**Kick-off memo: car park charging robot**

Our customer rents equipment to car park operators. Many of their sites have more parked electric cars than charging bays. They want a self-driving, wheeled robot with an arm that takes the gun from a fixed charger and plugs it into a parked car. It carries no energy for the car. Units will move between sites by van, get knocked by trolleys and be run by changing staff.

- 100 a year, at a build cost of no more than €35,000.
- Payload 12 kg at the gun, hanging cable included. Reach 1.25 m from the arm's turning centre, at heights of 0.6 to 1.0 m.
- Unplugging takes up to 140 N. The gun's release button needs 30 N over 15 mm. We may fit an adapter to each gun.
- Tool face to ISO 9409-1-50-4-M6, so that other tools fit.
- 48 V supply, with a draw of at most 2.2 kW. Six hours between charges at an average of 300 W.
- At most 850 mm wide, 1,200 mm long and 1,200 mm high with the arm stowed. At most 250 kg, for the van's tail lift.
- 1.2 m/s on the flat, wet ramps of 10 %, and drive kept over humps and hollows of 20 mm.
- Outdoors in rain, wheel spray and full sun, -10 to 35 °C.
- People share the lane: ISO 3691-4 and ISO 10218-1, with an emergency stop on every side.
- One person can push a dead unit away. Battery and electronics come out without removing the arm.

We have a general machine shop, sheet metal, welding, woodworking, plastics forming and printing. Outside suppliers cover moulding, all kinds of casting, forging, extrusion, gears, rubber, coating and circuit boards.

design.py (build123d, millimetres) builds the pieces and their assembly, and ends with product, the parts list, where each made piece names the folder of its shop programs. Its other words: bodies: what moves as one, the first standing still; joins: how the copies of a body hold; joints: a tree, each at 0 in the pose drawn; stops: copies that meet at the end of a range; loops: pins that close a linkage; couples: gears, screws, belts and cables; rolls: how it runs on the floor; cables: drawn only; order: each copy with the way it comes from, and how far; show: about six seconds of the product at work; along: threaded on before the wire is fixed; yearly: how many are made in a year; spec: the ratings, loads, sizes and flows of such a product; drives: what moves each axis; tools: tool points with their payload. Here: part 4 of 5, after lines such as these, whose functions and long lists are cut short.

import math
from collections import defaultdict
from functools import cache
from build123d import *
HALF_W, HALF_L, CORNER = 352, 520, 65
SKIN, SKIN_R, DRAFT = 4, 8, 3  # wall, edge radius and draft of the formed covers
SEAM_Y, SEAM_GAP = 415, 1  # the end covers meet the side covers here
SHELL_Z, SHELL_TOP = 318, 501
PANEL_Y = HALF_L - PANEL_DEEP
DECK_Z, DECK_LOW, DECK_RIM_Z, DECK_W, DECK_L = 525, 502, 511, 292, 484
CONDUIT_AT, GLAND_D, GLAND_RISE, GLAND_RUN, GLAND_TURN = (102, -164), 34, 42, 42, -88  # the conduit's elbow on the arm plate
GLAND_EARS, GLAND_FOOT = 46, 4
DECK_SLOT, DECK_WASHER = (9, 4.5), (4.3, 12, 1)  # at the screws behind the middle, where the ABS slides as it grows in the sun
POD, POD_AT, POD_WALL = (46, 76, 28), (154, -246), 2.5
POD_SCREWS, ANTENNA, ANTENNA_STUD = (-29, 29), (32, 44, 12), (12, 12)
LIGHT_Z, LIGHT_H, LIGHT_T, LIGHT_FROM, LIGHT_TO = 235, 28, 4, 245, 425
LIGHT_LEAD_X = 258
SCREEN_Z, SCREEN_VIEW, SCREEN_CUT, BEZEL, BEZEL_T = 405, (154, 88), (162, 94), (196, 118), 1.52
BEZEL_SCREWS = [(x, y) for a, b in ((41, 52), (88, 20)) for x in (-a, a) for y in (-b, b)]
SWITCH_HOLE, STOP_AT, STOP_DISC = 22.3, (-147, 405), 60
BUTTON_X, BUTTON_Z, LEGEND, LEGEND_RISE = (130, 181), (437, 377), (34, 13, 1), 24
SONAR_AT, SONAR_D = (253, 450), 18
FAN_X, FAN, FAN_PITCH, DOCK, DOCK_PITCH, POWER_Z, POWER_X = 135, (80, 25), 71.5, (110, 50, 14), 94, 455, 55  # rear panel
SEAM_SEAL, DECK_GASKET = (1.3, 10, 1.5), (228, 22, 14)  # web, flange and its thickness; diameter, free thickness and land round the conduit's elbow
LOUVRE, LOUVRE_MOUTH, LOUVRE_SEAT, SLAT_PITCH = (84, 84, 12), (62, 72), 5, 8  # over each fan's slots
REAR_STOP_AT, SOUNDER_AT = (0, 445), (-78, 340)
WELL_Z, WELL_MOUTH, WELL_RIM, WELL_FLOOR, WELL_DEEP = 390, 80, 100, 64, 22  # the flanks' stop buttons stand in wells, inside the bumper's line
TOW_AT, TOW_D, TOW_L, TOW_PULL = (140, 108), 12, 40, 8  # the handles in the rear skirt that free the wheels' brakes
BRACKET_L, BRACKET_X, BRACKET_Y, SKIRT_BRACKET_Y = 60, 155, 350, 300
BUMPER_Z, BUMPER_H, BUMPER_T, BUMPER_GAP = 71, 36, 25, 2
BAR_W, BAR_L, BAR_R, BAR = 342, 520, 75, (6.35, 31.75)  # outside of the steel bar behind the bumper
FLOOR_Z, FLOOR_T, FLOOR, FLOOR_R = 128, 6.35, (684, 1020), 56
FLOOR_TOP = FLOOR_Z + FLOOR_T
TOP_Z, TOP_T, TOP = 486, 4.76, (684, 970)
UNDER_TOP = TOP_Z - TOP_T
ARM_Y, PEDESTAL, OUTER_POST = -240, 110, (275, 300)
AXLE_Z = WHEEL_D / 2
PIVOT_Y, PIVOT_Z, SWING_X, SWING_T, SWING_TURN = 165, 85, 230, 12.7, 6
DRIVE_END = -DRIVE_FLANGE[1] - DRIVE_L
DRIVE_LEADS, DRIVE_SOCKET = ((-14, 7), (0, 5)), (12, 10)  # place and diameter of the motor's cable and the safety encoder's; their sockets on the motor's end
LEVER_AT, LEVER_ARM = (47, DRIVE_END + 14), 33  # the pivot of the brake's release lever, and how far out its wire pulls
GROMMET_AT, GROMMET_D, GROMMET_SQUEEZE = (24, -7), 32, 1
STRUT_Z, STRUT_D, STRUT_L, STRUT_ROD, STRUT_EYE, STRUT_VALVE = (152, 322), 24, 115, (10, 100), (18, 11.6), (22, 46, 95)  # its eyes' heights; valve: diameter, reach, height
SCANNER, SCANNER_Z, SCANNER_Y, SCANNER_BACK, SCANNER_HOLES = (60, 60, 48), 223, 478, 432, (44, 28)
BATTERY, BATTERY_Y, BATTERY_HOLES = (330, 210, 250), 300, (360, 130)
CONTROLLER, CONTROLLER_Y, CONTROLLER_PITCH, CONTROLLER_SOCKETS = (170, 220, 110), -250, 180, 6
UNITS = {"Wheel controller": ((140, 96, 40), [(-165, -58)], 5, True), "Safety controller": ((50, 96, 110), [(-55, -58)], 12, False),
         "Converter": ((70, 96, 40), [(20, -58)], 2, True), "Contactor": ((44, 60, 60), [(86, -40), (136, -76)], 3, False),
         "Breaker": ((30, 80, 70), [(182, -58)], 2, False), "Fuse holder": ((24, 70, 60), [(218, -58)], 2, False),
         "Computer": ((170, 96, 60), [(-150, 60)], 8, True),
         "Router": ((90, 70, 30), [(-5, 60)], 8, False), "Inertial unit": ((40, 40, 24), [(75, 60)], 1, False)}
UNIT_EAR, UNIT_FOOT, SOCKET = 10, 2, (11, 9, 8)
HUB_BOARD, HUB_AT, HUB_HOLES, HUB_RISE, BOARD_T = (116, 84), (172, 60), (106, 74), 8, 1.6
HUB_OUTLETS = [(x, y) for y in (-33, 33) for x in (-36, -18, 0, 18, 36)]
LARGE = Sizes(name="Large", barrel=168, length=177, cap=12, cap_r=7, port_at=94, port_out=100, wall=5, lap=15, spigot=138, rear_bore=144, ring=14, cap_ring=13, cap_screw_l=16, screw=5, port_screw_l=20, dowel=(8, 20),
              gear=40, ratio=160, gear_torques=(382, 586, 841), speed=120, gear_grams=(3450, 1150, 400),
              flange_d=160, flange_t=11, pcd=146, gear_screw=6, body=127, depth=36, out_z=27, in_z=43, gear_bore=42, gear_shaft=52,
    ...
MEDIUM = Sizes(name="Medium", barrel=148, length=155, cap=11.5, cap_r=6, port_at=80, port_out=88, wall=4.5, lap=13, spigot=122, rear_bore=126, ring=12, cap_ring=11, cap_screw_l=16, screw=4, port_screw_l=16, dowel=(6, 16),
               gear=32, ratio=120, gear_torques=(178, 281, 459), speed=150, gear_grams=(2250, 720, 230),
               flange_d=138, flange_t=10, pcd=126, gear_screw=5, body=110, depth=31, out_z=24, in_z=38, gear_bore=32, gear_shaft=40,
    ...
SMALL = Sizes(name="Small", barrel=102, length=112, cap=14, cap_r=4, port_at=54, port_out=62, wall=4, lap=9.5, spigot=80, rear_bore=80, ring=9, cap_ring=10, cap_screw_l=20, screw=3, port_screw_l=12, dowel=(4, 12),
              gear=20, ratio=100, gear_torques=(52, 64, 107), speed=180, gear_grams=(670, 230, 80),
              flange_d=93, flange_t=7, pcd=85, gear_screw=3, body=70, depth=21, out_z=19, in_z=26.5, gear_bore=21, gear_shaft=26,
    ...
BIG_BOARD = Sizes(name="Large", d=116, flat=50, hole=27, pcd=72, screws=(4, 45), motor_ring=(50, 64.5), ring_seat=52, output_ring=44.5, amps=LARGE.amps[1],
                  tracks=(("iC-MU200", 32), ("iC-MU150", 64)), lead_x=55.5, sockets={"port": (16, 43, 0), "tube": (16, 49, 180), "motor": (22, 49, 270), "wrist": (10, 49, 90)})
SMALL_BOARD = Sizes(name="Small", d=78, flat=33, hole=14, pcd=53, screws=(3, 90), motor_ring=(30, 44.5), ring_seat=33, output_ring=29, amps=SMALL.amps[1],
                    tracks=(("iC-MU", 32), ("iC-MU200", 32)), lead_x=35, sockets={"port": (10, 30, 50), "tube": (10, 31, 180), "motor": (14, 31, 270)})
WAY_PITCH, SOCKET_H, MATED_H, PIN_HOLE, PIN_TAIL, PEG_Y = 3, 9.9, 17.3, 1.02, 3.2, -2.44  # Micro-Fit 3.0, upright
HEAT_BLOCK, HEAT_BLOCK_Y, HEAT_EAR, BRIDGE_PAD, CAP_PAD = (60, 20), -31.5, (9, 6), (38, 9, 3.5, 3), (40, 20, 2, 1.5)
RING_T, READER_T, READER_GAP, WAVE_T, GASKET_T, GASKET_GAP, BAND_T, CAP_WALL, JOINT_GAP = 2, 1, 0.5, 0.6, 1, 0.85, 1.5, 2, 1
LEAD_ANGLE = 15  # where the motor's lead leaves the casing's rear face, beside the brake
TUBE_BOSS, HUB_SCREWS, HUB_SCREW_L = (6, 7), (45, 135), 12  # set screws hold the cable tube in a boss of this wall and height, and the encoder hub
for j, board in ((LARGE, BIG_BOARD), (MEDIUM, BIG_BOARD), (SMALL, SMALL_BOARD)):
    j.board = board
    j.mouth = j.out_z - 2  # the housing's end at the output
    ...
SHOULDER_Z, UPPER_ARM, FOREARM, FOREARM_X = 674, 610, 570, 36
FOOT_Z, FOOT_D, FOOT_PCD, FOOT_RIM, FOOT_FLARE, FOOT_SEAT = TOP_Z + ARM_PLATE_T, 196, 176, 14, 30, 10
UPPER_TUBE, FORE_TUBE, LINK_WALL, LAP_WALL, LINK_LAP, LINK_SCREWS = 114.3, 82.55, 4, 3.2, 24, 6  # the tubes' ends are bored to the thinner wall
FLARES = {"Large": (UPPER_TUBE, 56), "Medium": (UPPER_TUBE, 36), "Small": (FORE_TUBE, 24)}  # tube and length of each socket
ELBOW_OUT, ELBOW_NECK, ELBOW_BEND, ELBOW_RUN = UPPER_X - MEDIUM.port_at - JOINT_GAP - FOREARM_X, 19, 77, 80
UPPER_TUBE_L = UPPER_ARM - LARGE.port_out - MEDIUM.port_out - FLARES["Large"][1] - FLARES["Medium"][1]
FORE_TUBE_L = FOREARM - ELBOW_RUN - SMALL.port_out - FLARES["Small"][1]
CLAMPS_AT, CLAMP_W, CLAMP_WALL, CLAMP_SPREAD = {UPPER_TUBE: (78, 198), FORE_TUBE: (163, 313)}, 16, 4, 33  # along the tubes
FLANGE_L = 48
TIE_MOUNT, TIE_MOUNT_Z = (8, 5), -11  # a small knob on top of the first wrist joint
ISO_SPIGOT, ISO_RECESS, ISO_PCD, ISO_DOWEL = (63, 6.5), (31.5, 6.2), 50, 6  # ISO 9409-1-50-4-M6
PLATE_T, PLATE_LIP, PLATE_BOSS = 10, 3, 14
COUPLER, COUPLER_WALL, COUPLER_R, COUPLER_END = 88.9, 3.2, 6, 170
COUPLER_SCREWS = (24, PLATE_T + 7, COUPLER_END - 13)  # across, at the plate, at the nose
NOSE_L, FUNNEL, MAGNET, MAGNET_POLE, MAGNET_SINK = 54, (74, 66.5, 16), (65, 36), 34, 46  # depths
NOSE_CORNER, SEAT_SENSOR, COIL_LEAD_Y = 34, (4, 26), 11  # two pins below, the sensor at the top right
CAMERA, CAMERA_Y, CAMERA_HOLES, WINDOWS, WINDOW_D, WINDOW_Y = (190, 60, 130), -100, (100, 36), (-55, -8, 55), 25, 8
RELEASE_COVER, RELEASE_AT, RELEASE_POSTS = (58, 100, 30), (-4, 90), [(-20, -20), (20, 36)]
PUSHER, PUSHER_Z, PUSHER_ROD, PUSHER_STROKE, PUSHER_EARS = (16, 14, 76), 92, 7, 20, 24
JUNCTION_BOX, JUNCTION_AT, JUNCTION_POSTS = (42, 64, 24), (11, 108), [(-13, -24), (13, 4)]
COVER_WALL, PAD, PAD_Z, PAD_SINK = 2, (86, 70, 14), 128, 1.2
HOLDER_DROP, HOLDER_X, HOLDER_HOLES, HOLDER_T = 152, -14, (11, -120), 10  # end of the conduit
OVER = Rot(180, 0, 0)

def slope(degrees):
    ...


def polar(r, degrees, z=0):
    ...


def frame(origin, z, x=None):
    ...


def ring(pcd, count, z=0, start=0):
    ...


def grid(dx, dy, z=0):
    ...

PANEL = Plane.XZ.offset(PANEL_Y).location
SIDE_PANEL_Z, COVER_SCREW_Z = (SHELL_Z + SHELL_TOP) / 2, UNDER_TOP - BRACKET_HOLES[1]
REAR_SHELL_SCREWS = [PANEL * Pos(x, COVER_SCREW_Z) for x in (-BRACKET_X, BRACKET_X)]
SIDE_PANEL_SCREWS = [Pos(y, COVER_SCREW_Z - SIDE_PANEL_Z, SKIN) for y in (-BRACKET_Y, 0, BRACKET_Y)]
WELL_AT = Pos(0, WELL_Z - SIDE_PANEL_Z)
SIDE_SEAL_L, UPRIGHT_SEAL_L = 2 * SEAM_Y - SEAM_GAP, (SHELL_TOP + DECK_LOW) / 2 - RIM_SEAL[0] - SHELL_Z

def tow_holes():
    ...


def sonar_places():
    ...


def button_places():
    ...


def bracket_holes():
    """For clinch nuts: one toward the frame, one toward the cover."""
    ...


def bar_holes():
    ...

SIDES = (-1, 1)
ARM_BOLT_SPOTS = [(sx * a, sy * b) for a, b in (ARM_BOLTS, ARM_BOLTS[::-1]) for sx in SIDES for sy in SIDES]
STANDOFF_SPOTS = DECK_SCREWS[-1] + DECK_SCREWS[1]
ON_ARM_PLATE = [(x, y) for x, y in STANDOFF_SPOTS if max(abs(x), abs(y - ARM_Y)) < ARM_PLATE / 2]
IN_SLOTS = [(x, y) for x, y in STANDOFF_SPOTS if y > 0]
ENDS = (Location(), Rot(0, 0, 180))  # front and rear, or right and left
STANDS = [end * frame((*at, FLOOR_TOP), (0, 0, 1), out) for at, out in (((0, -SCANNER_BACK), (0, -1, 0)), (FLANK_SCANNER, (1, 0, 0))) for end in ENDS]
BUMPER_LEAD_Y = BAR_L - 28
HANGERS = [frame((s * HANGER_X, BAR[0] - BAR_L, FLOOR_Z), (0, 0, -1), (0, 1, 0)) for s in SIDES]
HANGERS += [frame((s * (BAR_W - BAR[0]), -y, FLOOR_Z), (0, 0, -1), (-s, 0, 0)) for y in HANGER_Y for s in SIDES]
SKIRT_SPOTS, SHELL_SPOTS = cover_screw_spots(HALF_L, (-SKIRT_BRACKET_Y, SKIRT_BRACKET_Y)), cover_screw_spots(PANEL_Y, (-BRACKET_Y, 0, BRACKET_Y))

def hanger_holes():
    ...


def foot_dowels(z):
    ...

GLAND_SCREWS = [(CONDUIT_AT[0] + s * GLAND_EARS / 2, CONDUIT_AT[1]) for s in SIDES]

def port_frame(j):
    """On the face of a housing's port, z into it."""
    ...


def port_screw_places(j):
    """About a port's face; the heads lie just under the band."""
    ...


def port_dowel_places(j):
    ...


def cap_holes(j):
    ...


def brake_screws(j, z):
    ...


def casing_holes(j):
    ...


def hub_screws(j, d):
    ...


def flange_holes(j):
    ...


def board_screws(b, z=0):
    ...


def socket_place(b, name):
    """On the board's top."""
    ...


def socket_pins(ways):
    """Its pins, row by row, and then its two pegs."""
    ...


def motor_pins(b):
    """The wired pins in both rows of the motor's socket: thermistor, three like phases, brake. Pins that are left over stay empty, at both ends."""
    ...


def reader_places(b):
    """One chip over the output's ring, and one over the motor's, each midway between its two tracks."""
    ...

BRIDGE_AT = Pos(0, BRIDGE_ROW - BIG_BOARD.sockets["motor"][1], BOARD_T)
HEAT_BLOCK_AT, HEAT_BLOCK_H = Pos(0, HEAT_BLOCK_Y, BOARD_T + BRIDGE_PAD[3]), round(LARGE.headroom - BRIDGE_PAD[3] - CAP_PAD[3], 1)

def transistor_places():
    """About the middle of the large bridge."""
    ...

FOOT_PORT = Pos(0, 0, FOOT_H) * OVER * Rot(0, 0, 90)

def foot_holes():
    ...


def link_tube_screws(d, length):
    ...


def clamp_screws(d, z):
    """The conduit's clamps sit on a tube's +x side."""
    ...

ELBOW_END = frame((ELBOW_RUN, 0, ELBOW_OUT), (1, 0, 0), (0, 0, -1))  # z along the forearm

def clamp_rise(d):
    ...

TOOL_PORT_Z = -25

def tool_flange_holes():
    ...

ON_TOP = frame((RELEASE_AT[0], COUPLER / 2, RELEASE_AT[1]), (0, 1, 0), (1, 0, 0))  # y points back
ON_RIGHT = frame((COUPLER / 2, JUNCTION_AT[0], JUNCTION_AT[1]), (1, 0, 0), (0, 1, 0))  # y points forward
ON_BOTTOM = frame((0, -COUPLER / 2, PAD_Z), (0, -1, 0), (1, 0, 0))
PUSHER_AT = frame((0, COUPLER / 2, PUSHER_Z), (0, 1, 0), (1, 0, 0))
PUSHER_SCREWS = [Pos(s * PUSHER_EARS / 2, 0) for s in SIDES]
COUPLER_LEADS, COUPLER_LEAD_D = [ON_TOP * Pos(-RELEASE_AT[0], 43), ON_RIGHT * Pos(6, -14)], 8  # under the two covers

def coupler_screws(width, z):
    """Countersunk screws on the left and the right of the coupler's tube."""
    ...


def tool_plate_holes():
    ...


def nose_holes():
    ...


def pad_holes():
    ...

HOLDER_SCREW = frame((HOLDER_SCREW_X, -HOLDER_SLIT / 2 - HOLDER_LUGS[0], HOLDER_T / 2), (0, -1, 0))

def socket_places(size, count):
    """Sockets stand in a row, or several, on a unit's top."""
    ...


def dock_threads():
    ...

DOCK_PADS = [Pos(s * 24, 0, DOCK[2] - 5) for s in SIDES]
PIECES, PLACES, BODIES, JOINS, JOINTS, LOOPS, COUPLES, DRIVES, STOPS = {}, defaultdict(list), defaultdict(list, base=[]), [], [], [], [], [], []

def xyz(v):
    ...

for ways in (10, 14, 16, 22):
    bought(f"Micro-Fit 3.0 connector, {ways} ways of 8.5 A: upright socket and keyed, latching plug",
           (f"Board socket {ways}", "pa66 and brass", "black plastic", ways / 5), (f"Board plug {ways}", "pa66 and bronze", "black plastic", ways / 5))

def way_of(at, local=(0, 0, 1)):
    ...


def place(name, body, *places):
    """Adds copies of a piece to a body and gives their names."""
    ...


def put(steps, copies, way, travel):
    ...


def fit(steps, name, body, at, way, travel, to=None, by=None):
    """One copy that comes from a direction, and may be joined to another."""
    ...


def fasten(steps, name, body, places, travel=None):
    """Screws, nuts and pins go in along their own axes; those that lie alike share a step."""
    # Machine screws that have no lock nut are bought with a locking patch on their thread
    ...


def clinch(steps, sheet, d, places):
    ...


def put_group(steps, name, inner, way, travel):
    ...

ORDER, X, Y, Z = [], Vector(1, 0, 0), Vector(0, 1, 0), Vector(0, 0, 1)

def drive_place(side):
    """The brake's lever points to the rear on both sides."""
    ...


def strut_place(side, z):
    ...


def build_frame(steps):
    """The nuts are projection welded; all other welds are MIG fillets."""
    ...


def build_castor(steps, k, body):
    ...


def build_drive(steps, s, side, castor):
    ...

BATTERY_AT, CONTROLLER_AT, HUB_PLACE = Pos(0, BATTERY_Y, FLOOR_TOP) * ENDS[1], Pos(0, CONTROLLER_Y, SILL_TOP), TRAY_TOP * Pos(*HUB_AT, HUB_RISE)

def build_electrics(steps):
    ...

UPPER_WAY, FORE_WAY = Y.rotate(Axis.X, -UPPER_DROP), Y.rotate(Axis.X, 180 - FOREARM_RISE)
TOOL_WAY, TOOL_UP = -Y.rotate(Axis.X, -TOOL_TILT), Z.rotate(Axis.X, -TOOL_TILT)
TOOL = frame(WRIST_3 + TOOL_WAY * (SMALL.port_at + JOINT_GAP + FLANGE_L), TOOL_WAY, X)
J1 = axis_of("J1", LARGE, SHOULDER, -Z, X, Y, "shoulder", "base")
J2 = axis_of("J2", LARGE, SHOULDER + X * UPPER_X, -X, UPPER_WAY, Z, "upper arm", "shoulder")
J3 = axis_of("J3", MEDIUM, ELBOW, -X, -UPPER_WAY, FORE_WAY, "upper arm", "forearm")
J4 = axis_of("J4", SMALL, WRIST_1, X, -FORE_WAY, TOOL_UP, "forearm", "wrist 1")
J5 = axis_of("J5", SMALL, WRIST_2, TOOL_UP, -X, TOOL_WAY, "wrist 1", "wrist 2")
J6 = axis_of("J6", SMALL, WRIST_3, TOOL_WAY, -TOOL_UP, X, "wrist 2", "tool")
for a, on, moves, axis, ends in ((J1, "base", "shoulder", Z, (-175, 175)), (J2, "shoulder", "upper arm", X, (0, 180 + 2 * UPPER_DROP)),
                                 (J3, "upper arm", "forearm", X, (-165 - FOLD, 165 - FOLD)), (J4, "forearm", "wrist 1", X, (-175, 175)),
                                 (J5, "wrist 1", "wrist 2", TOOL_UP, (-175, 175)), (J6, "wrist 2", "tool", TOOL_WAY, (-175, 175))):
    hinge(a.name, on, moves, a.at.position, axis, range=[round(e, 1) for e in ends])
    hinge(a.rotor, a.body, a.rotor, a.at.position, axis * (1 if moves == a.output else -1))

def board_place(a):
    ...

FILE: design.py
def build_cartridge(a):
    """Encoder hub, cable tube, their bearing and both rings. With three set screws undone it comes out whole, and frees the brake and the output flange."""
    j, n, out, steps = a.j, a.j.name, a.out, []
    rings, seat = Pos(0, 0, j.ring_z), a.at * Pos(0, 0, j.ring_z + RING_T)
    hub = fit(steps, f"{n} encoder hub", a.rotor, a.at, -out, 15)
    fit(steps, f"{j.board.name} motor encoder ring", a.rotor, a.at * rings, -out, 10, hub, "glue")
    inner, outer = put(steps, place(f"{n} tube bearing inner", a.output, seat) + place(f"{n} tube bearing outer", a.rotor, seat), -out, 12)
    tube = fit(steps, f"{n} cable tube", a.output, a.flange, out, j.encoder_top - j.ring_z + 5, inner, "glue")
    fit(steps, f"{n} output encoder ring", a.output, a.flange * rings, -out, 10, tube, "glue")
    JOINS.append([outer, hub, "glue"])
    return steps


def build_module(a):
    """Reducer, motor, brake and encoders of one joint. The motor's lead trails behind it, so that the module passes the housing's neck."""
    j, n, out, body = a.j, a.j.name, a.out, a.body

    def at(z):
        return a.at * Pos(0, 0, z)
    rotor, steps = [], []
    shaft = fit(rotor, f"{n} rotor shaft", a.rotor, a.at, out, 10)
    magnets = fit(rotor, f"{n} rotor", a.rotor, at(j.hub_end), -out, 80, shaft, "glue")
    gear = put(rotor, place(f"{n} reducer housing", body, a.at) + place(f"{n} reducer output", a.output, a.flange) + place(f"{n} reducer input", a.rotor, a.at), out, 15)
    fasten(rotor, f"Cap screw M{j.in_screw}x{j.hub + 4}", a.rotor, [p * OVER for p in (a.at * q for q in ring(j.in_pcd, 6, j.hub_end))])
    casing = fit(steps, f"{n} motor casing", body, a.at, out, 10)
    hole = a.at * casing_holes(j).lead.at[0]
    fit(steps, f"{n} lead sleeve", body, hole, way_of(hole), 12, casing, "press")
    stator = put(steps, place(f"{n} stator", body, at(j.stack_z)) + place(f"{n} winding", body, at(j.stack_z + j.stack), at(j.stack_z) * OVER), out, 85)[0]
    JOINS.append([stator, casing, "glue"])
    put_group(steps, f"{a.name} gear and rotor", rotor, out, 125)
    seat = at(j.casing_end + WAVE_T)
    inner, _ = put(steps, place(f"{n} rotor bearing inner", a.rotor, seat) + place(f"{n} rotor bearing outer", body, seat), -out, 45)
    JOINS.append([inner, shaft, "press"])
    fit(steps, f"{n} wave washer", body, at(j.casing_end), -out, 35)
    put(steps, place(f"{n} brake", body, at(j.casing_end)) + place(f"{n} brake disc", a.rotor, at(j.casing_end)), -out, 35)
    fasten(steps, f"Cap screw M{j.brake_screw}x{j.brake_screw_l}", body, [a.at * p for p in brake_screws(j, j.brake_end)])
    put_group(steps, f"{a.name} encoder cartridge", build_cartridge(a), -out, j.flange_top + TUBE_BOSS[1] - j.brake_end + 15)
    fasten(steps, f"Set screw M3x{HUB_SCREW_L}", a.rotor, [a.at * p for p in hub_screws(j, j.flats - 0.1 + 2 * HUB_SCREW_L)], 20)
    COUPLES.append({"follows": a.rotor, "drive": a.name, "ratio": -j.ratio, "between": [gear[2], gear[1]], "unit": True})
    DRIVES.append({"joint": a.name, "by": [stator, magnets], "rated": j.rated, "peak": j.peak, "speed": j.speed, "brake": True})
    return steps


def build_joint(a):
    """The module in its housing, with output flange and board."""
    j, n, out, body, b = a.j, a.j.name, a.out, a.body, a.j.board
    steps, inner, sets, on_board = [], [], flange_holes(j), board_place(a)
    shell = fit(steps, f"{n} housing", body, a.at, out, 10)
    put_group(steps, f"{a.name} module", build_module(a), out, j.mouth - j.ring_z + 5)
    fasten(steps, f"Cap screw M{j.gear_screw}x{j.gear_screw_l}", body, [a.at * p for p in ring(j.pcd, 12, j.flange_t)])
    fit(steps, f"{n} lip seal", body, a.at * Pos(0, 0, j.mouth), out, 15, shell, "press")
    a.spigot = fit(steps, f"{n} output flange", a.output, a.flange, out, j.lap + TUBE_BOSS[1] + 5)
    fasten(steps, f"Cap screw M{j.gear_screw}x{j.out_screw_l}", a.output, [a.flange * p for p in sets.gear.at], j.out_screw_l + j.gear_screw + 3)
    fasten(steps, f"Set screw M3x{TUBE_BOSS[0]}", a.output, [a.flange * sets.tube.at[0] * Pos(0, 0, -0.01)])
    rise = round(j.brake_end - j.board_z)
    fasten(steps, f"Spacer {rise}", body, [on_board * p for p in board_screws(b, -rise)], j.brake_end - j.rear + 5)
    board = fit(inner, f"{b.name} drive board", body, on_board, out, 5)
    for (chip, _), at in zip(b.tracks, reader_places(b)):
        fit(inner, f"Encoder reader {chip[3:]}", body, on_board * at, out, 5, board, "solder")
    if b is BIG_BOARD:
        bridge = put(inner, place("Bridge transistor", body, *[on_board * BRIDGE_AT * at for at in transistor_places()]), -out, 5)
        JOINS.extend([transistor, board, "solder"] for transistor in bridge)
    a.sockets = {name: fit(inner, f"Board socket {ways}", body, on_board * socket_place(b, name), -out, 6, board, "solder") for name, (ways, _, _) in b.sockets.items()}
    put_group(steps, f"{a.name} board", inner, -out, j.board_z - j.rear + 8)
    screws = [on_board * p for p in board_screws(b, BOARD_T)]
    fasten(steps, "Cap screw M3x20", body, screws[:2] if b is BIG_BOARD else screws)
    if b is BIG_BOARD:
        fit_heat_block(steps, a, screws[2:])
    return steps


def fit_heat_block(steps, a, screws):
    at, rise, inner = board_place(a) * HEAT_BLOCK_AT, BRIDGE_PAD[3], []
    fasten(steps, f"Spacer {rise}", a.body, screws, a.j.headroom)
    sink = fit(inner, "Heat block", a.body, at, -a.out, 10)
    fit(inner, "Bridge pad", a.body, board_place(a) * BRIDGE_AT, a.out, 10, sink, "glue")
    fit(inner, "Cap pad", a.body, at * Pos(0, 0, HEAT_BLOCK_H), -a.out, 10, sink, "glue")
    put_group(steps, f"{a.name} heat block", inner, -a.out, a.j.headroom)
    fasten(steps, "Cap screw M3x30", a.body, [p * Pos(0, 0, rise + HEAT_EAR[1]) for p in screws], 2 * a.j.headroom)


def close_joint(steps, a):
    """The crimped cores are threaded through the hollow shaft one by one, and then pushed into their plug. All is plugged in, and the cap is closed."""
    j, n, out, body = a.j, a.j.name, a.out, a.body
    for name in ("port", tube_socket(a), "motor"):
        fit(steps, f"Board plug {j.board.sockets[name][0]}", body, board_place(a) * socket_place(j.board, name), -out, j.board_z - j.rear + 5, a.sockets[name], "snap")
    fit(steps, f"{n} gasket", body, a.at * Pos(0, 0, j.rear - (GASKET_GAP + GASKET_T) / 2), -out, 15)
    cap = a.at * Pos(0, 0, j.rear - GASKET_GAP)
    fit(steps, f"{n} cap", body, cap, -out, 20)
    fasten(steps, f"Countersunk screw M3x{j.cap_screw_l}", body, [cap * p for p in cap_holes(j)[0].at])


def tube_socket(a):
    """The elbow feeds the wrist from a fused socket."""
    return "wrist" if a is J3 else "tube"

def close_port(steps, j, port, body, owner, spigot, band=None):
    """The radial screws and dowels of a port, and the band over them."""
    # Spigot and screws go in wet, with a sealant that doesn't set
    fasten(steps, f"Countersunk screw M{j.screw}x{j.port_screw_l}", body, [port * p for p in port_screw_places(j)])
    # Retaining compound fills the eased hole round each dowel, and carries its load in compression, without play; the dowel is pulled warm.
    for dowel in fasten(steps, f"{j.name} port dowel", body, [port * p for p in port_dowel_places(j)], j.dowel[1] + 3):
        JOINS.extend(([dowel, spigot, "press"], [dowel, owner, "glue"]))
    copy, = place(band or f"{j.name} band", body, port)
    steps.append({"put": [copy], "in_place": "opened"})
    JOINS.append([copy, owner, "clamp"])


def port_of(a):
    return a.at * port_frame(a.j)


UPPER_TUBE_AT = frame(J2.centre + UPPER_WAY * (LARGE.port_out + FLARES["Large"][1]), UPPER_WAY, X)
ELBOW_AT = J3.flange * Pos(0, 0, MEDIUM.face)
FORE_TUBE_AT = frame((ELBOW_AT * ELBOW_END).position, FORE_WAY, -X)


def build_link(name, body, at, d, length, ends):
    """A tube that is bonded and screwed to its two ends."""
    steps = []
    tube = fit(steps, f"{name} tube", body, at, Z, 10)
    for s, (piece, end) in zip(SIDES, ends):
        fit(steps, piece, body, end, way_of(at) * s, LINK_LAP + 5, tube, "glue")
    fasten(steps, "Countersunk screw M4x10", body, [at * p for p in link_tube_screws(d, length)])
    for z in CLAMPS_AT[d]:
        fit(steps, f"{name} clamp", body, at * Pos(0, 0, z), way_of(at, X), 40)
    fasten(steps, "Button screw M3x8", body, [at * p for z in CLAMPS_AT[d] for p in clamp_screws(d + 2 * CLAMP_WALL - 1, z)])
    return steps


HOLDER_AT = Pos(HOLDER_X, -HOLDER_DROP, -PLATE_LIP - HOLDER_T)


def build_tool(steps):
    inner, t = [], TOOL_WAY
    flange = fit(steps, "Tool flange", "tool", TOOL, t, 20)
    close_port(steps, SMALL, TOOL * Pos(0, 0, -FLANGE_L), "tool", flange, J6.spigot)
    fasten(steps, "Tool socket", "tool", [TOOL * tool_flange_holes().plug.at[0]], 12)
    fit(steps, "Dowel 6x16", "tool", TOOL * Pos(0, ISO_PCD / 2, -6), t, 10, flange, "press")
    sets, camera = tool_plate_holes(), TOOL * Pos(0, CAMERA_Y, PLATE_T)
    fit(inner, "Tool plate", "tool", TOOL, t, 10)
    put(inner, place("Camera", "tool", camera) + place("Camera window", "tool", *[camera * Pos(x, WINDOW_Y, CAMERA[2] - 5) for x in WINDOWS]), t, 20)
    fasten(inner, "Cap screw M5x20", "tool", [TOOL * p * Pos(0, 0, -PLATE_T - PLATE_LIP) * OVER for p in sets.camera.at])
    fit(inner, "Conduit holder", "tool", TOOL * HOLDER_AT, -t, 15)
    fasten(inner, "Cap screw M4x20", "tool", [TOOL * p * Pos(0, 0, -PLATE_T - PLATE_LIP - HOLDER_T) * OVER for p in sets.holder.at])
    fasten(inner, "Tapping screw 2.9x13", "tool", [TOOL * HOLDER_AT * HOLDER_SCREW])
    put_group(steps, "tool plate", inner, t, 20)
    fasten(steps, "Cap screw M6x16", "tool", [TOOL * p for p in sets.flange.at])
    inner = []
    tube = fit(inner, "Coupler tube", "tool", TOOL * Pos(0, 0, PLATE_T), t, 20)
    for at in COUPLER_LEADS:
        fit(inner, "Coupler sleeve", "tool", TOOL * at, way_of(TOOL * at), 10, tube, "press")
    fit(inner, "Wear pad", "tool", TOOL * ON_BOTTOM, -TOOL_UP, 10)
    fasten(inner, "Countersunk screw M3x16", "tool", [TOOL * ON_BOTTOM * p * Pos(0, 0, -PAD_SINK) for p in pad_holes()[0].at])
    put_group(steps, "coupler tube", inner, t, 140)
    inner, end = [], TOOL * Pos(0, 0, COUPLER_END)
    nose = fit(inner, "Coupler nose", "tool", end, t, 10)
    put(inner, [place(name, "tool", end * Pos(0, 0, -MAGNET_SINK))[0] for name in ("Magnet", "Magnet pole")], t, MAGNET_SINK + 5)
    fasten(inner, "Cap screw M5x16", "tool", [end * Pos(0, 0, -NOSE_L) * OVER])
    fit(inner, "Seat sensor", "tool", end * Pos(NOSE_CORNER, NOSE_CORNER, -SEAT_SENSOR[1]), t, 30, nose, "glue")
    for p in nose_holes().pins.at:
        fit(inner, "Dowel 6x16", "tool", end * p * Pos(0, 0, -10), t, 12, nose, "press")
    put_group(steps, "coupler nose", inner, t, NOSE_L + 12)
    fasten(steps, "Countersunk screw M4x10", "tool", [TOOL * p for z in COUPLER_SCREWS[1:] for p in coupler_screws(COUPLER, z)])
    rod = TOOL * Pos(0, (COUPLER + PUSHER[1]) / 2, PUSHER_Z + PUSHER[2] / 2 - 38)
    by = put(steps, place("Pusher", "tool", TOOL * PUSHER_AT) + place("Pusher rod", "release rod", rod), TOOL_UP, 15)
    fasten(steps, "Cap screw M3x6", "tool", [TOOL * PUSHER_AT * p * Pos(0, 0, UNIT_FOOT) for p in PUSHER_SCREWS])
    fit(steps, "Terminal strip", "tool", TOOL * ON_RIGHT * Pos(-5, 4), X, 15, tube, "glue")
    for name, on, size, posts in (("Release cover", ON_TOP, RELEASE_COVER, RELEASE_POSTS), ("Junction box", ON_RIGHT, JUNCTION_BOX, JUNCTION_POSTS)):
        fit(steps, name, "tool", TOOL * on, way_of(TOOL * on), 30)
        fasten(steps, f"Countersunk screw M3x{size[2] // 5 * 5 + (5 if size[2] % 5 == 0 else 10)}", "tool", [TOOL * on * Pos(x, y, size[2]) for x, y in posts])
    JOINTS.append({"name": "release", "type": "slide", "on": "tool", "moves": "release rod", "at": xyz(rod.position), "axis": xyz(t), "range": [0, PUSHER_STROKE]})
    DRIVES.append({"joint": "release", "by": by, "rated": 40, "peak": 40, "speed": 15, "brake": True})  # it has no brake, but its lead screw locks itself


GLAND_AT = Pos(*CONDUIT_AT, FOOT_Z) * Rot(0, 0, GLAND_TURN)


def build_arm(steps):
    on_plate, foot_at = Pos(0, ARM_Y, TOP_Z), Pos(0, ARM_Y, FOOT_Z)
    bed = fit(steps, "Arm plate", "base", on_plate, Z, 10)
    fasten(steps, "Button screw M10x35", "base", [foot_at * Pos(x, y) for x, y in ARM_BOLT_SPOTS])
    fit(steps, "Cable bush", "base", Pos(*CONDUIT_AT, UNDER_TOP) * OVER, -Z, 30, bed, "press")
    for p in foot_dowels(-12):
        fit(steps, "Dowel 8x20", "base", foot_at * p, Z, 15, bed, "press")
    foot = fit(steps, "Foot", "base", foot_at, Z, 15)  # it and its screws are bedded in a sealant that doesn't set
    fasten(steps, "Cap screw M8x25", "base", [foot_at * p for p in foot_holes().bolts.at])
    fit(steps, "Conduit elbow", "base", GLAND_AT, Z, 15)
    fasten(steps, "Button screw M4x10", "base", [Pos(x, y, FOOT_Z + GLAND_FOOT) for x, y in GLAND_SCREWS])
    steps.append({"put": place("Deck gasket", "base", Pos(0, ARM_Y, (FOOT_Z + DECK_Z - SKIN - DECK_GASKET[1]) / 2)), "in_place": "opened"})
    arm = build_joint(J1)
    put_group(arm, "J2", build_joint(J2), X, 30)
    close_port(arm, LARGE, port_of(J1), "shoulder", "Large housing-1", J2.spigot)
    upper = build_link("Upper arm", "upper arm", UPPER_TUBE_AT, UPPER_TUBE, UPPER_TUBE_L, (("Large socket", port_of(J2)), ("Medium socket", port_of(J3))))
    put_group(upper, "J3", build_joint(J3), UPPER_WAY, 20)
    close_port(upper, MEDIUM, port_of(J3), "upper arm", "Medium housing-1", "Medium socket-1")
    put_group(arm, "upper arm", upper, UPPER_WAY, 20)
    close_port(arm, LARGE, port_of(J2), "upper arm", "Large housing-2", "Large socket-1")
    for a in (J1, J2):
        close_joint(arm, a)
    fore = build_link("Forearm", "forearm", FORE_TUBE_AT, FORE_TUBE, FORE_TUBE_L, (("Elbow", ELBOW_AT), ("Small socket", port_of(J4))))
    for k, (a, before) in enumerate(((J4, None), (J5, J4), (J6, J5)), 1):
        put_group(fore, a.name, build_joint(a), way_of(port_of(a)), 20)
        close_port(fore, SMALL, port_of(a), a.body, f"Small housing-{k}", before.spigot if before else "Small socket-1")
    fit(fore, "Tie mount", "forearm", frame((J4.at * Pos(0, 0, TIE_MOUNT_Z)).position + Z * SMALL.barrel / 2, Z, X), Z, 10, "Small housing-1", "glue")
    build_tool(fore)
    for a in (J4, J5, J6):
        close_joint(fore, a)
    put_group(arm, "forearm", fore, -X, 25)
    close_port(arm, MEDIUM, ELBOW_AT, "forearm", "Elbow-1", J3.spigot)
    close_joint(arm, J3)
    put_group(steps, "arm", arm, Z, 30)
    close_port(steps, LARGE, foot_at * FOOT_PORT, "base", foot, J1.spigot, "Foot band")


def panel_unit(steps, name, at, behind, nut, head=(), tail=()):
    """A threaded unit through a panel, with its ring nut."""
    front = way_of(at)
    put(steps, place(name, "base", at) + list(head), front, 45)
    fit(steps, nut, "base", at * Pos(0, 0, -behind), -front, 45)
    if tail:
        put(steps, tail, -front, 20)


def fit_control(steps, name, at, behind=SKIN):
    head = place(f"{name} button", "base", at * Rot(0, 0, -45))
    panel_unit(steps, f"{name} switch", at, behind, f"{name} nut", head, place(f"{name} contacts", "base", at))


def fit_stop(steps, at):
    fit(steps, "Stop disc", "base", at, way_of(at), 30)
    fit_control(steps, "Stop", at * Pos(0, 0, 1), SKIN + 1)


def fit_tow_handle(steps, side, at):
    """Pulled and turned, it holds one wheel's brake open with no current, so that the robot can be pushed."""
    name = f"{side} tow handle"
    handle = place("Tow handle", name, at)
    panel_unit(steps, "Tow guide", at, SKIN, "Tow nut", handle)
    JOINTS.append({"name": name, "type": "slide", "on": "base", "moves": name, "at": xyz(at.position), "axis": xyz(way_of(at)), "range": [0, TOW_PULL],
                   "holds_by": [f"Tow guide-{len(PLACES['Tow guide'])}", *handle]})
    COUPLES.append({"follows": f"{side} brake lever", "drive": name, "ratio": round(math.degrees(1 / LEVER_ARM), 3), "cable": True})


def build_front_panel(steps, shell):
    screen = PANEL * Pos(0, SCREEN_Z)
    put(steps, place("Screen", "base", screen * Pos(0, 0, -SKIN)) + place("Screen glass", "base", screen * Pos(0, 0, -SKIN)), Y, 20)
    fit(steps, "Screen gasket", "base", screen * Pos(0, 0, (GASKET_GAP - GASKET_T) / 2), -Y, 10)
    fit(steps, "Screen bezel", "base", screen * Pos(0, 0, GASKET_GAP), -Y, 10)
    fasten(steps, "Button screw M3x10", "base", [screen * Pos(x, z, GASKET_GAP + BEZEL_T) for x, z in BEZEL_SCREWS])
    fit_stop(steps, PANEL * Pos(*STOP_AT))
    for name, at in zip(("Start", "Reset", "Halt", "Mode"), button_places()):
        fit_control(steps, name, at)
    for at in [p * Pos(0, LEGEND_RISE) for p in button_places()] + [button_places()[3] * Pos(0, -LEGEND_RISE - 12)]:
        fit(steps, "Legend plate", "base", at, -Y, 15, shell, "glue")


def build_rear_panel(steps):
    panel = ENDS[1] * PANEL
    for x in (-FAN_X, FAN_X):
        fan = panel * Pos(x, SCREEN_Z, -SKIN - FAN[1])
        fit(steps, "Fan", "base", fan, -Y, 20)
        fit(steps, "Louvre", "base", panel * Pos(x, SCREEN_Z), Y, 20)
        fasten(steps, "Button screw M4x40", "base", [fan * p for p in grid(FAN_PITCH, FAN_PITCH, FAN[1] + SKIN + LOUVRE_SEAT)])
        fasten(steps, "Lock nut M4", "base", [fan * p * OVER for p in grid(FAN_PITCH, FAN_PITCH)], 10)
    dock = panel * Pos(0, BUTTON_Z[1])
    put(steps, place("Dock block", "base", dock) + [place(f"Dock {pole} pad", "base", dock * at)[0] for at, pole in zip(DOCK_PADS, ("plus", "minus"))], Y, 15)
    fasten(steps, "Button screw M4x10", "base", [dock * p * Pos(0, 0, SKIN) for p in dock_threads().at])
    panel_unit(steps, "Sounder", panel * Pos(*SOUNDER_AT), SKIN, "Sounder nut")
    fit_stop(steps, panel * Pos(*REAR_STOP_AT))
    for s, name in zip(SIDES, ("Brake release", "Power")):
        fit_control(steps, name, panel * Pos(s * POWER_X, POWER_Z))


def fit_bracket(steps, at, cover=None):
    """With a cover, it is bonded to that with elastic adhesive; without, it has a second nut for the cover's screw."""
    inner = []
    bracket = fit(inner, "Cover bracket", "base", at, Z, 10)
    clinch(inner, bracket, 5, [at * p for p in bracket_holes().at[:1 if cover else 2]])
    put_group(steps, bracket.lower(), inner, way_of(at, X if cover else -X), 20 if cover else 50)
    if cover:
        JOINS.append([bracket, cover, "glue"])


def build_bumper(steps):
    """The two bars are butt welded into one ring, which hangs from the floor close before and behind each drive wheel."""
    inner, bars = [], []
    for end in ENDS:
        bars.append(fit(inner, "Bumper bar", "base", end * Pos(0, 0, BUMPER_Z), way_of(end, -Y), 10))
        for at in HANGERS:
            fit(inner, "Hanger", "base", end * at, way_of(end * at, X), 20, bars[-1], "weld")
    JOINS.append([*bars, "weld"])
    for end, bar in zip(ENDS, bars):
        fit(inner, "Bumper sleeve", "base", end * Pos(0, 0, BUMPER_Z) * bar_holes()[0].at[0], way_of(end, -Y), 10, bar, "press")
        fit(inner, "Bumper edge", "base", end * Pos(0, 0, BUMPER_Z), Z, 80, bar, "glue")  # it is clipped into a thin rail on the bar, so that it can be changed
    put_group(steps, "bumper", inner, -Z, 80)
    for length, hangers in ((12, HANGERS[:4]), (10, HANGERS[4:])):  # those under the wheel arches end inside the floor
        fasten(steps, f"Cap screw M6x{length}", "base", [end * at * hanger_holes()[0].at[0] for end in ENDS for at in hangers])


def build_covers(steps):
    for end, name in zip(ENDS, ("Front", "Rear")):
        out, inner = way_of(end, -Y), []
        skirt = fit(inner, "Skirt end" if name == "Front" else "Rear skirt end", "base", end, out, 10)
        for side, at in zip(("left", "right"), tow_holes().at) if name == "Rear" else ():
            fit_tow_handle(inner, side, end * at)
        for s, turn in zip(SIDES, (Rot(0, 180, 0), Location())):
            fit_bracket(inner, end * frame((s * BRACKET_X, SKIN - HALF_L, FLOOR_TOP), Z, Y), skirt)
            corner = end * Pos(0, 0, LIGHT_Z) * turn
            for piece in ("Light tape", "Light lens"):
                fit(inner, piece, "base", corner, way_of(corner, (1, -1, 0)), 20, skirt, "glue")
        put_group(steps, f"{name} skirt", inner, out, 120)
    for end, name in zip(ENDS, ("right", "left")):
        out, inner = way_of(end, X), []
        skirt = fit(inner, "Skirt side", "base", end, out, 10)
        for s in SIDES:
            fit_bracket(inner, end * frame((HALF_W - SKIN, s * SKIRT_BRACKET_Y, FLOOR_TOP), Z, -X), skirt)
        put_group(steps, f"{name} skirt", inner, out, 60)
    fasten(steps, "Cap screw M5x12", "base", [Pos(x, y, FLOOR_Z) * OVER for x, y in SKIRT_SPOTS])
    for s in SIDES:
        fit_bracket(steps, frame((s * BRACKET_X, PANEL_Y - SKIN, UNDER_TOP), -Z, -Y))
        for y in (-BRACKET_Y, 0, BRACKET_Y):
            fit_bracket(steps, frame((s * (HALF_W - SKIN), y, UNDER_TOP), -Z, -X * s))
    fasten(steps, "Cap screw M5x10", "base", [Pos(x, y, TOP_Z) for x, y in SHELL_SPOTS[2:]])
    build_bumper(steps)
    for end, name in zip(ENDS, ("Front", "Rear")):
        out, inner = way_of(end, -Y), []
        shell = fit(inner, f"{name} shell", "base", end, out, 10)
        fit(inner, "End rim seal", "base", end, Z, 10, shell, "glue")
        for s in SIDES:
            fit(inner, "Upright seal", "base", end * frame((s * (HALF_W - SKIN), SEAM_GAP / 2 - SEAM_Y, SHELL_Z + UPRIGHT_SEAL_L / 2), Z * s, X * s), -out, 10, shell, "glue")
        for s in SIDES if name == "Front" else ():
            fit_bracket(inner, frame((s * BRACKET_X, SKIN - PANEL_Y, UNDER_TOP), -Z, Y), shell)
        for at in sonar_places():
            panel_unit(inner, "Sonar", end * at, SKIN, "Sonar nut")
        build_front_panel(inner, shell) if name == "Front" else build_rear_panel(inner)
        put_group(steps, f"{name} shell", inner, out, 120)
    fasten(steps, "Cap screw M5x10", "base", [Pos(x, y, TOP_Z) for x, y in SHELL_SPOTS[:2]])
    fasten(steps, "Button screw M5x10", "base", [ENDS[1] * p for p in REAR_SHELL_SCREWS])
    for end in ENDS:
        panel = end * frame((HALF_W - SKIN, 0, SIDE_PANEL_Z), X, Y)
        inner = []
        wall = fit(inner, "Side panel", "base", panel, way_of(panel), 20)
        fit(inner, "Side rim seal", "base", end * frame((HALF_W - SKIN, 0, (SHELL_TOP + DECK_LOW) / 2), -Y, X), Z, 10, wall, "glue")
        fit(inner, "Stop well", "base", panel * WELL_AT, -way_of(panel), 10, wall, "glue")
        fit_stop(inner, panel * WELL_AT * Pos(0, 0, -WELL_DEEP))
        put_group(steps, wall.lower(), inner, way_of(panel), 90)
        fasten(steps, "Button screw M5x10", "base", [panel * p for p in SIDE_PANEL_SCREWS])
    fasten(steps, "Standoff 35", "base", [Pos(x, y, TOP_Z) for x, y in STANDOFF_SPOTS if (x, y) not in ON_ARM_PLATE], 45)
    fasten(steps, "Standoff 16", "base", [Pos(x, y, FOOT_Z) for x, y in ON_ARM_PLATE], 10)
    for s, name in zip(SIDES, ("Left", "Right")):
        inner, pod = [], Pos(s * POD_AT[0], POD_AT[1], DECK_Z)
        deck = fit(inner, f"{name} deck", "base", Location(), Z, 10)
        for seal in ("Front seam seal", "Rear seam seal") if s < 0 else ():
            fit(inner, seal, "base", Location(), X, 12, deck, "glue")
        panel_unit(inner, "Antenna", pod, SKIN, "Antenna nut")
        fit(inner, "Antenna pod", "base", pod, Z, 30)
        fasten(inner, "Tapping screw 2.9x13", "base", [pod * Pos(0, y, -SKIN) * OVER for y in POD_SCREWS])
        steps += [{"group": f"{name} deck", "steps": inner}, {"put": [f"@{name} deck"], "path": [[0, 0, 2], [s * 380, 0, 0]]}]
    fasten(steps, "Deck washer", "base", [Pos(x, y, DECK_Z) for x, y in IN_SLOTS], 5)
    fasten(steps, "Button screw M4x10", "base", [Pos(x, y, DECK_Z + DECK_WASHER[2] * ((x, y) in IN_SLOTS)) for x, y in STANDOFF_SPOTS])


WHEELS = []
build_frame(ORDER)
for k in (1, 2):
    build_castor(ORDER, k, "base")
for s, side, k in zip(SIDES, ("left", "right"), (3, 4)):
    build_drive(ORDER, s, side, k)
build_electrics(ORDER)
build_arm(ORDER)
build_covers(ORDER)


def spot(body, at, *local):
    return body, (at * Pos(*local)).position


def lead(d, finish, *way, then=()):
    """A lead that runs straight from spot to spot, and round each corner on its full bending radius."""
    points = [p for _, p in way]
    legs = [b - a for a, b in zip(points, points[1:])]
    backs = [0] + [BEND * d * slope(a.get_angle(b) / 2) for a, b in zip(legs, legs[1:])] + [0]
    for k, leg in enumerate(legs):
        assert leg.length > backs[k] + backs[k + 1], f"no room for a lead of {d} to bend at {xyz(points[k])}"
    through = [(way[0][0], points[0], legs[0])]
    for k in range(1, len(legs)):
        back = max(backs[k], 0.2)
        through += [(way[k][0], points[k] - legs[k - 1].normalized() * back, legs[k - 1]), (way[k][0], points[k] + legs[k].normalized() * back, legs[k])]
    through.append((way[-1][0], points[-1], legs[-1]))
    CABLES.append({"d": d, "finish": finish, "through": [[body, xyz(p), xyz(v.normalized())] for body, p, v in through] + list(then)})


def loop(*way):
    """A free loop through spots; a third item is the heading at a clamp."""
    through = []
    for k, (body, p, *heading) in enumerate(way):
        legs = [(Vector(b[1]) - a[1]).normalized() for a, b in zip(way, way[1:])][max(k - 1, 0):k + 1]
        through.append([body, xyz(Vector(p)), xyz((heading[0] if heading else legs[0] + legs[-1]).normalized())])
    return through


def local(at, p):
    return (at.inverse() * Pos(p)).position


def lay(k, ways):
    """The cores lie loose in two layers, as their plug's rows do: this one's place across and through them."""
    row, column = divmod(k, ways // 2)
    return (column - (ways / 2 - 1) / 2) * CORE_PITCH, (row - 0.5) * CORE_PITCH


def from_plug(a, name, k, rise, *over):
    """A single core leaves its own pin upright, turns over under the cap, and runs level over these spots of the joint."""
    pin = board_place(a) * socket_place(a.j.board, name) * socket_pins(a.j.board.sockets[name][0])[k]
    return [spot(a.body, pin, 0, 0, MATED_H + z) for z in (0, rise)] + [spot(a.body, a.at, x, y, a.j.board_z - BOARD_T - MATED_H - rise) for x, y in over]


def by_port(a, k):
    """From the board's port socket past its flat, and between casing and barrel to the middle of the port."""
    j, (y, layer) = a.j, lay(k, a.j.board.sockets["port"][0])
    near, gap, z = j.board.lead_x + layer, (j.stator + 7 + j.barrel - 2 * j.wall) / 4 + layer, j.port_z - layer
    way = [(near, y, j.brake_end - 8), (gap, y, j.casing_end - 5), (gap, y, z), (j.port_out - j.lap, y, z)]
    return from_plug(a, "port", k, CORE_RISE + layer, (near, y)) + [spot(a.body, a.at, *p) for p in way]


def by_tube(a, k, *onward):
    """From the board's tube socket through the hollow shaft, in line with the way beyond it."""
    name, p = tube_socket(a), local(a.at, onward[0][1])
    return [*from_plug(a, name, k, CORE_RISE - lay(k, a.j.board.sockets[name][0])[1], (p.X, p.Y)), spot(a.output, a.at, p.X, p.Y, a.j.out_z - 4), *onward]


def bus_colours(ways):
    """48 V, CAN and the torque line; then 0 V, CAN and the brake line."""
    return [finish for pole in (PLUS, MINUS) for finish in (*[pole] * (ways // 2 - 2), DATA, SAFETY)]


def wire_joint(a):
    """The cores of the motor and its thermistor leave the casing as one round bundle; the brake's two join them at the plug."""
    j, b = a.j, a.j.board
    out, radius, rows = polar(j.lead_r, LEAD_ANGLE), b.sockets["motor"][1], motor_pins(b)
    bundle = [Vector()] + [polar(j.core_d / 2 / math.sin(math.pi / n), 360 * k / n) for n in ((6, 13) if b is BIG_BOARD else (7,)) for k in range(n)]
    thermistor_pins, brake_pins = [row[0] for row in rows], [row[-1] for row in rows]
    past_block = [(HEAT_BLOCK[0] / 2 - 4, radius)] * (b is BIG_BOARD)
    for k, p in zip([k for row in rows for k in row if k not in brake_pins], sorted(bundle, key=lambda p: -p.X)):
        (x, y, _), near = out + p, b.lead_x + p.X
        way = [(near, y, j.board_z + 2), (x, y, j.brake_end - 2), (x, y, j.stack_z - j.coil)]
        over = [(u, v + p.Y) for u, v in past_block]
        lead(j.core_d, SIGNAL if k in thermistor_pins else "blue rubber", *from_plug(a, "motor", k, 5 + j.lead_d / 2 + p.X, *over, (near, y)), *[spot(a.body, a.at, *q) for q in way])
    for n, k in enumerate(brake_pins, 1):
        x, y, z = b.lead_x - 1, out.Y + j.lead_d / 2 + n * j.core_d, j.brake_end + 2 + n * j.core_d
        lead(j.core_d, "white rubber", *from_plug(a, "motor", k, CORE_RISE, *past_block, (x, y)), spot(a.body, a.at, x, y, z), spot(a.body, a.at, *polar(j.brake[0] / 2, 2 * LEAD_ANGLE, z)))


def socket(name, k, copy=0):
    """A socket of one of the base's units."""
    if name == "Interface board":
        return (HUB_PLACE * Pos(*HUB_OUTLETS[k], BOARD_T)).position
    size, count = {"Battery": (BATTERY, 4), "Arm controller": (CONTROLLER, CONTROLLER_SOCKETS)}.get(name) or (UNITS[name][0], UNITS[name][2])
    return (PLACES[name][copy] * socket_places(size, count)[k] * Pos(0, 0, SOCKET[2])).position


def at_height(p, z):
    return Vector(p.X, p.Y, z)


def jumper(d, finish, start, end, z):
    """Between two sockets that look up."""
    lead(d, finish, *[("base", p) for p in (start, at_height(start, z), at_height(end, z), end)])


def branch(d, finish, start, lane, *tail):
    """From a socket up to a bundle under the top plate, along it to the front or the rear, and on to its unit."""
    BUNDLES[lane].append(d)
    k = len(BUNDLES[lane]) - 1
    x, z, end = lane[0] + k % 3 * BUNDLE_PITCH, BUNDLE_Z + k // 3 * BUNDLE_PITCH, Vector(tail[0])
    along = [Vector(x, y, z) for y in lane[1:]]
    lead(d, finish, *[("base", Vector(p)) for p in (start, at_height(start, z), *along, *[at_height(end, z)] * (end.Z < z - 60), *tail)])


CABLES, BUNDLES, BUNDLE_Z, BUNDLE_PITCH, RISER_Y = [], defaultdict(list), 420, 7, 415
FRONT_LEFT, FRONT_RIGHT, FRONT_MIDDLE, REAR_LEFT, REAR_RIGHT = (-200, -105, -345), (185, -105, -345), (-65, -105, -345), (-110, 235, 345), (95, 235, 345)
PLUS, MINUS, SIGNAL, DATA, SAFETY = "red rubber", "black rubber", "grey rubber", "green rubber", "yellow rubber"

BEND = 3.2  # every lead's bending radius, in diameters
CORE_D, CORE_PITCH, CORE_RISE = 1.5, 1.6, 6.8  # through the arm each pin has a single core of 0.75 mm2 in ETFE; their mean height over a plug

# Supply rails
#   48 V, 63 A: battery, woken by the key at the rear, through the breaker; charged from the dock's two pads, which its diode keeps dead
#   48 V drives, 63 A: through both contactors in series to the wheel controller (2 x 20 A) and the arm controller
#   48 V arm, 36 A on six pins a pole: the arm controller plans each move within these 1.7 kW, and its outlet is limited and fused at that
#   48 V wrist, 25 A on three pins a pole: a blade fuse in a holder on the elbow's board; all three joints at peak torque and full speed draw 24.6 A
#   48 V release, 2 A: from the 10 A fuse, ahead of the contactors, through a relay of the safety controller to the arm controller
#   24 V, 12 A: converter, from the breaker through a 10 A fuse, to the interface board, which fuses the outlets
#   24 V safety, 2.1 A: from a 4 A fuse of that board to the safety controller, and through it to scanners, safety encoders, contactor coils and strut valves
#   24 V torque line and brake line, 0.1 A: from two outputs of the safety controller through the arm controller to every drive board.
#     Without the first no bridge can drive, and without the second no brake can lift, whatever feeds the 48 V.
#   5 V, 0.9 A: the computer's USB ports; 12 V, 5 V and 3.3 V: made on each drive board
# Drivers and inputs
#   J1 to J6 motors (45, 45, 31, 9, 9, 9 A peak in a phase, on six or two pins), their thermistors and brakes: the joint's drive board; blue, grey and white cores
#   J1 to J6 encoders: two readers on that board; the boards hang on the arm controller's 48 V and CAN, through the hollow shafts
#   Wheel motors, encoders and brakes: wheel controller, one hybrid cable each
#   The wheels' safety encoders and the switches of their brake levers: safety controller, which checks speed and standstill and chooses the scanners' fields by them
#   Four stop buttons, bumpers and four scanners, on two channels each, reset button, mode key and release key: safety controller.
#     A stop drops both contactors, the torque and brake lines and the wheel controller's safe inputs; only the reset button arms them again.
#     With the mode key on service, no stop pressed and the release key held, for 30 s at most, it gives the release feed and the brake line, but never the torque line:
#     the bridges can only short their motors as dampers, while the brake that is chosen on the screen is lifted.
#   The valves and switches of the rockers' struts: safety controller; the arm may unfold only while both are locked
#   Start and halt buttons, sonars, lights, fans, sounder: interface board, which the computer reads by CAN
#   Screen, inertial unit, camera, and the router with its antennas and the scanners' data: computer
#   Magnet, pusher, seat sensor and the camera's supply: terminal strip on the tool, fed from the interface board through the conduit
for d, finish, start, end, z in ((9, PLUS, ("Battery", 0), ("Breaker", 0), 450), (9, MINUS, ("Battery", 1), ("Wheel controller", 0), 450),
                                 (7, PLUS, ("Breaker", 1), ("Contactor", 2, 1), 315), (6, PLUS, ("Contactor", 0, 1), ("Contactor", 2), 300),
                                 (7, PLUS, ("Contactor", 0), ("Wheel controller", 1), 365), (7, PLUS, ("Contactor", 0), ("Arm controller", 4), 345),
                                 (7, MINUS, ("Wheel controller", 0), ("Arm controller", 0), 345), (5, PLUS, ("Breaker", 1), ("Fuse holder", 1), 325),
                                 (4, PLUS, ("Fuse holder", 0), ("Converter", 1), 335),
                                 (4, MINUS, ("Battery", 1), ("Converter", 1), 412), (6, PLUS, ("Converter", 0), ("Interface board", 0), 305),
                                 (4, SIGNAL, ("Interface board", 1), ("Safety controller", 2), 352), (4, SIGNAL, ("Interface board", 5), ("Computer", 7), 300),
                                 (3, SIGNAL, ("Interface board", 6), ("Router", 3), 285), (3, SIGNAL, ("Safety controller", 5), ("Contactor", 1), 375),
                                 (3, SIGNAL, ("Safety controller", 5), ("Contactor", 1, 1), 382), (4, DATA, ("Computer", 6), ("Router", 0), 292),
                                 (3, DATA, ("Computer", 5), ("Inertial unit", 0), 310), (4, DATA, ("Computer", 4), ("Arm controller", 1), 390),
                                 (4, DATA, ("Computer", 3), ("Wheel controller", 1), 305), (4, DATA, ("Computer", 2), ("Safety controller", 0), 345),
                                 (4, SAFETY, ("Safety controller", 8), ("Arm controller", 5), 356), (4, SAFETY, ("Safety controller", 8), ("Wheel controller", 4), 340),
                                 (3, PLUS, ("Fuse holder", 0), ("Safety controller", 11), 358), (3, PLUS, ("Safety controller", 11), ("Arm controller", 3), 336)):
    jumper(d, finish, socket(*start), socket(*end), z)
for k, (s, side) in enumerate(zip(SIDES, ("left", "right"))):
    swing, axle, x = f"{side} swing arm", drive_place(s), s * GROMMET_AT[0]
    for n, ((y, d), finish, start) in enumerate(zip(DRIVE_LEADS, ("orange rubber", SAFETY), (socket("Wheel controller", 2 + k), socket("Safety controller", 7)))):
        riser, top = Vector(x, 13 * n - 127, 170 + 13 * n), 400 - 30 * n
        way = (start, at_height(start, top), at_height(riser, top), riser, (x, y, riser.Z), (x, y, AXLE_Z - 18), (3 * x, y, AXLE_Z - 18))  # it sags, for the rocker's travel
        lead(d, finish, *[("base", Vector(p)) for p in way], *[spot(swing, axle, y, 0, DRIVE_END - DRIVE_SOCKET[1] - back) for back in (15, 0)])
    guide, pull = PLACES["Tow guide"][k], LEVER_AT[0] + LEVER_ARM
    sheath = [spot("base", guide, 0, 0, -TOW_L), spot("base", guide, 0, 0, -2 * TOW_L), ("base", Vector(2 * x, PIVOT_Y, TOW_AT[1])),
              spot(swing, axle, pull, 0, DRIVE_END - 70), spot(swing, axle, pull, 0, DRIVE_END - 4)]
    bowden = loop((*sheath[0], -Y), *sheath[1:-1], (*sheath[-1], X * s))
    ends = loop((*spot(f"{side} tow handle", guide, 0, 0, 5 - TOW_L), -Y), (*spot(f"{side} brake lever", axle, pull, 0, LEVER_AT[1]), X * s))
    CABLES += [{"d": 5, "finish": "black plastic", "through": bowden}, {"d": 1.5, "finish": "stainless steel", "through": [ends[0], *bowden, ends[1]]}]
    valve = [spot(f"{side} strut", strut_place(s, STRUT_Z[0]), 0, -STRUT_VALVE[1] - back, STRUT_VALVE[2]) for back in (22, 0)]
    start, lane = socket("Safety controller", 9), Vector(s * 215, PIVOT_Y, 385)
    lead(4, SAFETY, *[("base", p) for p in (start, at_height(start, lane.Z), lane, Vector(lane.X, OUTER_POST[1], 225))], *valve)
for at, lane in zip(PLACES["Stop contacts"], (FRONT_LEFT, REAR_LEFT, None, None)):
    start, tail = socket("Safety controller", 3), [(at * Pos(5, 14, z)).position for z in (-85, -44)]
    if lane:
        branch(4, SAFETY, start, lane, *tail)
    else:
        lead(4, SAFETY, *[("base", p) for p in (start, at_height(start, tail[0].Z), *tail)])
for at, start in zip(button_places(), (("Interface board", 2), ("Safety controller", 6), ("Interface board", 2), ("Safety controller", 4))):
    branch(4, SIGNAL, socket(*start), FRONT_RIGHT, *[(at * Pos(5, 14, z)).position for z in (-85, -44)])
branch(6, DATA, socket("Computer", 1), FRONT_MIDDLE, *[(PANEL * Pos(-40, SCREEN_Z, -SKIN - z)).position for z in (70, 30)])
for end, lanes, middle in zip(ENDS, ((FRONT_LEFT, FRONT_RIGHT), (REAR_RIGHT, REAR_LEFT)), (FRONT_MIDDLE, REAR_RIGHT)):
    def turned_round(*points):
        return [(end * Pos(*p)).position for p in points]
    for s, lane in zip(SIDES, lanes):
        branch(3.5, SIGNAL, socket("Interface board", 3), lane, *turned_round(*[(s * SONAR_AT[0], y - HALF_L, SONAR_AT[1]) for y in (75, 36)]))
        branch(3, SIGNAL, socket("Interface board", 4), lane, *turned_round(*[(s * LIGHT_LEAD_X, -y, LIGHT_Z) for y in (RISER_Y, HALF_L)]))
    branch(3, SIGNAL, socket("Safety controller", 4), middle, *turned_round((-100, -RISER_Y - 5, 165), (-100, -BUMPER_LEAD_Y, 165), (0, -BUMPER_LEAD_Y, 165),
                                                                            (0, -BUMPER_LEAD_Y, BUMPER_Z), (0, -BAR_L, BUMPER_Z)))
for k, (stand, lane) in enumerate(zip(STANDS, (FRONT_MIDDLE, REAR_RIGHT, None, None))):
    for s, finish, start in ((-1, SIGNAL, socket("Safety controller", 1)), (1, DATA, socket("Router", 4 + k))):
        tail = [(stand * Pos(x, 2.5 * s, SCANNER_Z + SCANNER[2] / 2 - FLOOR_TOP)).position for x in (RISER_Y - SCANNER_BACK, 0)]
        if lane:
            branch(4, finish, start, lane, *tail)
        else:
            lead(4, finish, *[("base", p) for p in (start, at_height(start, 393 + 2.5 * s), at_height(tail[0], 393 + 2.5 * s), *tail)])
for s, lane in zip(SIDES, (REAR_LEFT, REAR_RIGHT)):
    branch(2.5, SIGNAL, socket("Interface board", 7), lane, *[(s * (FAN_X - 39), PANEL_Y - SKIN - FAN[1] - back, SCREEN_Z + 20) for back in (30, 0)])
    start, x, y = socket("Router", 1 + (s > 0)), s * POD_AT[0], POD_AT[1]
    way = (start, at_height(start, 462), (s * 215, -200, 462), (s * 215, -200, 498), (x, y, 498), (x, y, DECK_Z - ANTENNA_STUD[1]))
    lead(2.5, MINUS, *[("base", Vector(p)) for p in way])
    start = socket("Battery", 2) + X * s * 2.5
    way = (start, at_height(start, 414), (s * 5, RISER_Y - 5, 414), (s * 5, PANEL_Y - 35, BUTTON_Z[1]), (s * 5, PANEL_Y, BUTTON_Z[1]))
    lead(6, PLUS if s > 0 else MINUS, *[("base", Vector(p)) for p in way])
branch(3, SIGNAL, socket("Battery", 3), (REAR_LEFT[0] + 30, REAR_LEFT[2]), *[(ENDS[1] * PANEL * Pos(POWER_X + 5, POWER_Z + 14, z)).position for z in (-85, -44)])
branch(4, SAFETY, socket("Safety controller", 10), (REAR_RIGHT[0] - 30, *REAR_RIGHT[1:]), *[(ENDS[1] * PANEL * Pos(5 - POWER_X, POWER_Z + 14, z)).position for z in (-85, -44)])
branch(3, SIGNAL, socket("Interface board", 8), REAR_RIGHT, *[(ENDS[1] * PANEL * Pos(*SOUNDER_AT, -back)).position for back in (75, 40)])

ways = BIG_BOARD.sockets["port"][0]
for k, finish in enumerate(bus_colours(ways)):
    across, layer = lay(k, ways)
    top, end = Vector(across, ARM_Y + layer, TOP_Z), socket("Arm controller", 2) + Vector(across, layer)
    lead(CORE_D, finish, *by_tube(J1, k, *[("base", p) for p in (top, at_height(top, 325 + layer), at_height(end, 325 + layer), end)]))
    lead(CORE_D, finish, *by_tube(J2, k, *by_port(J1, k)[::-1]))
    lead(CORE_D, finish, *by_port(J2, k), spot("upper arm", J2.at, UPPER_ARM / 2, layer, LARGE.port_z + across), *by_port(J3, k)[::-1])
for k, finish in enumerate(bus_colours(SMALL_BOARD.sockets["port"][0])):
    wrist = by_port(J4, k)[::-1]
    _, y, z = local(ELBOW_AT, wrist[0][1])
    lead(CORE_D, finish, *by_tube(J3, k, spot("forearm", ELBOW_AT, ELBOW_OUT - z, y, z - 25), spot("forearm", ELBOW_AT, 25, y, z), *wrist))
    for a, b in ((J4, J5), (J5, J6)):
        lead(CORE_D, finish, *by_tube(a, k, *by_port(b, k)[::-1]))
    if finish == DATA:
        lead(CORE_D, finish, *by_tube(J6, k, *[spot("tool", TOOL, x, z - ELBOW_OUT, TOOL_PORT_Z) for x in (0, SMALL.port_d / 2 - 9)]))
for a in (J1, J2, J3, J4, J5, J6):
    wire_joint(a)

# The corrugated conduit carries the camera's cable and the coupler's supply round the outside of the arm.
EYES = [(body, (at * Pos(clamp_rise(d), 0, z)).position, way_of(at)) for body, at, d in (("upper arm", UPPER_TUBE_AT, UPPER_TUBE), ("forearm", FORE_TUBE_AT, FORE_TUBE)) for z in CLAMPS_AT[d]]
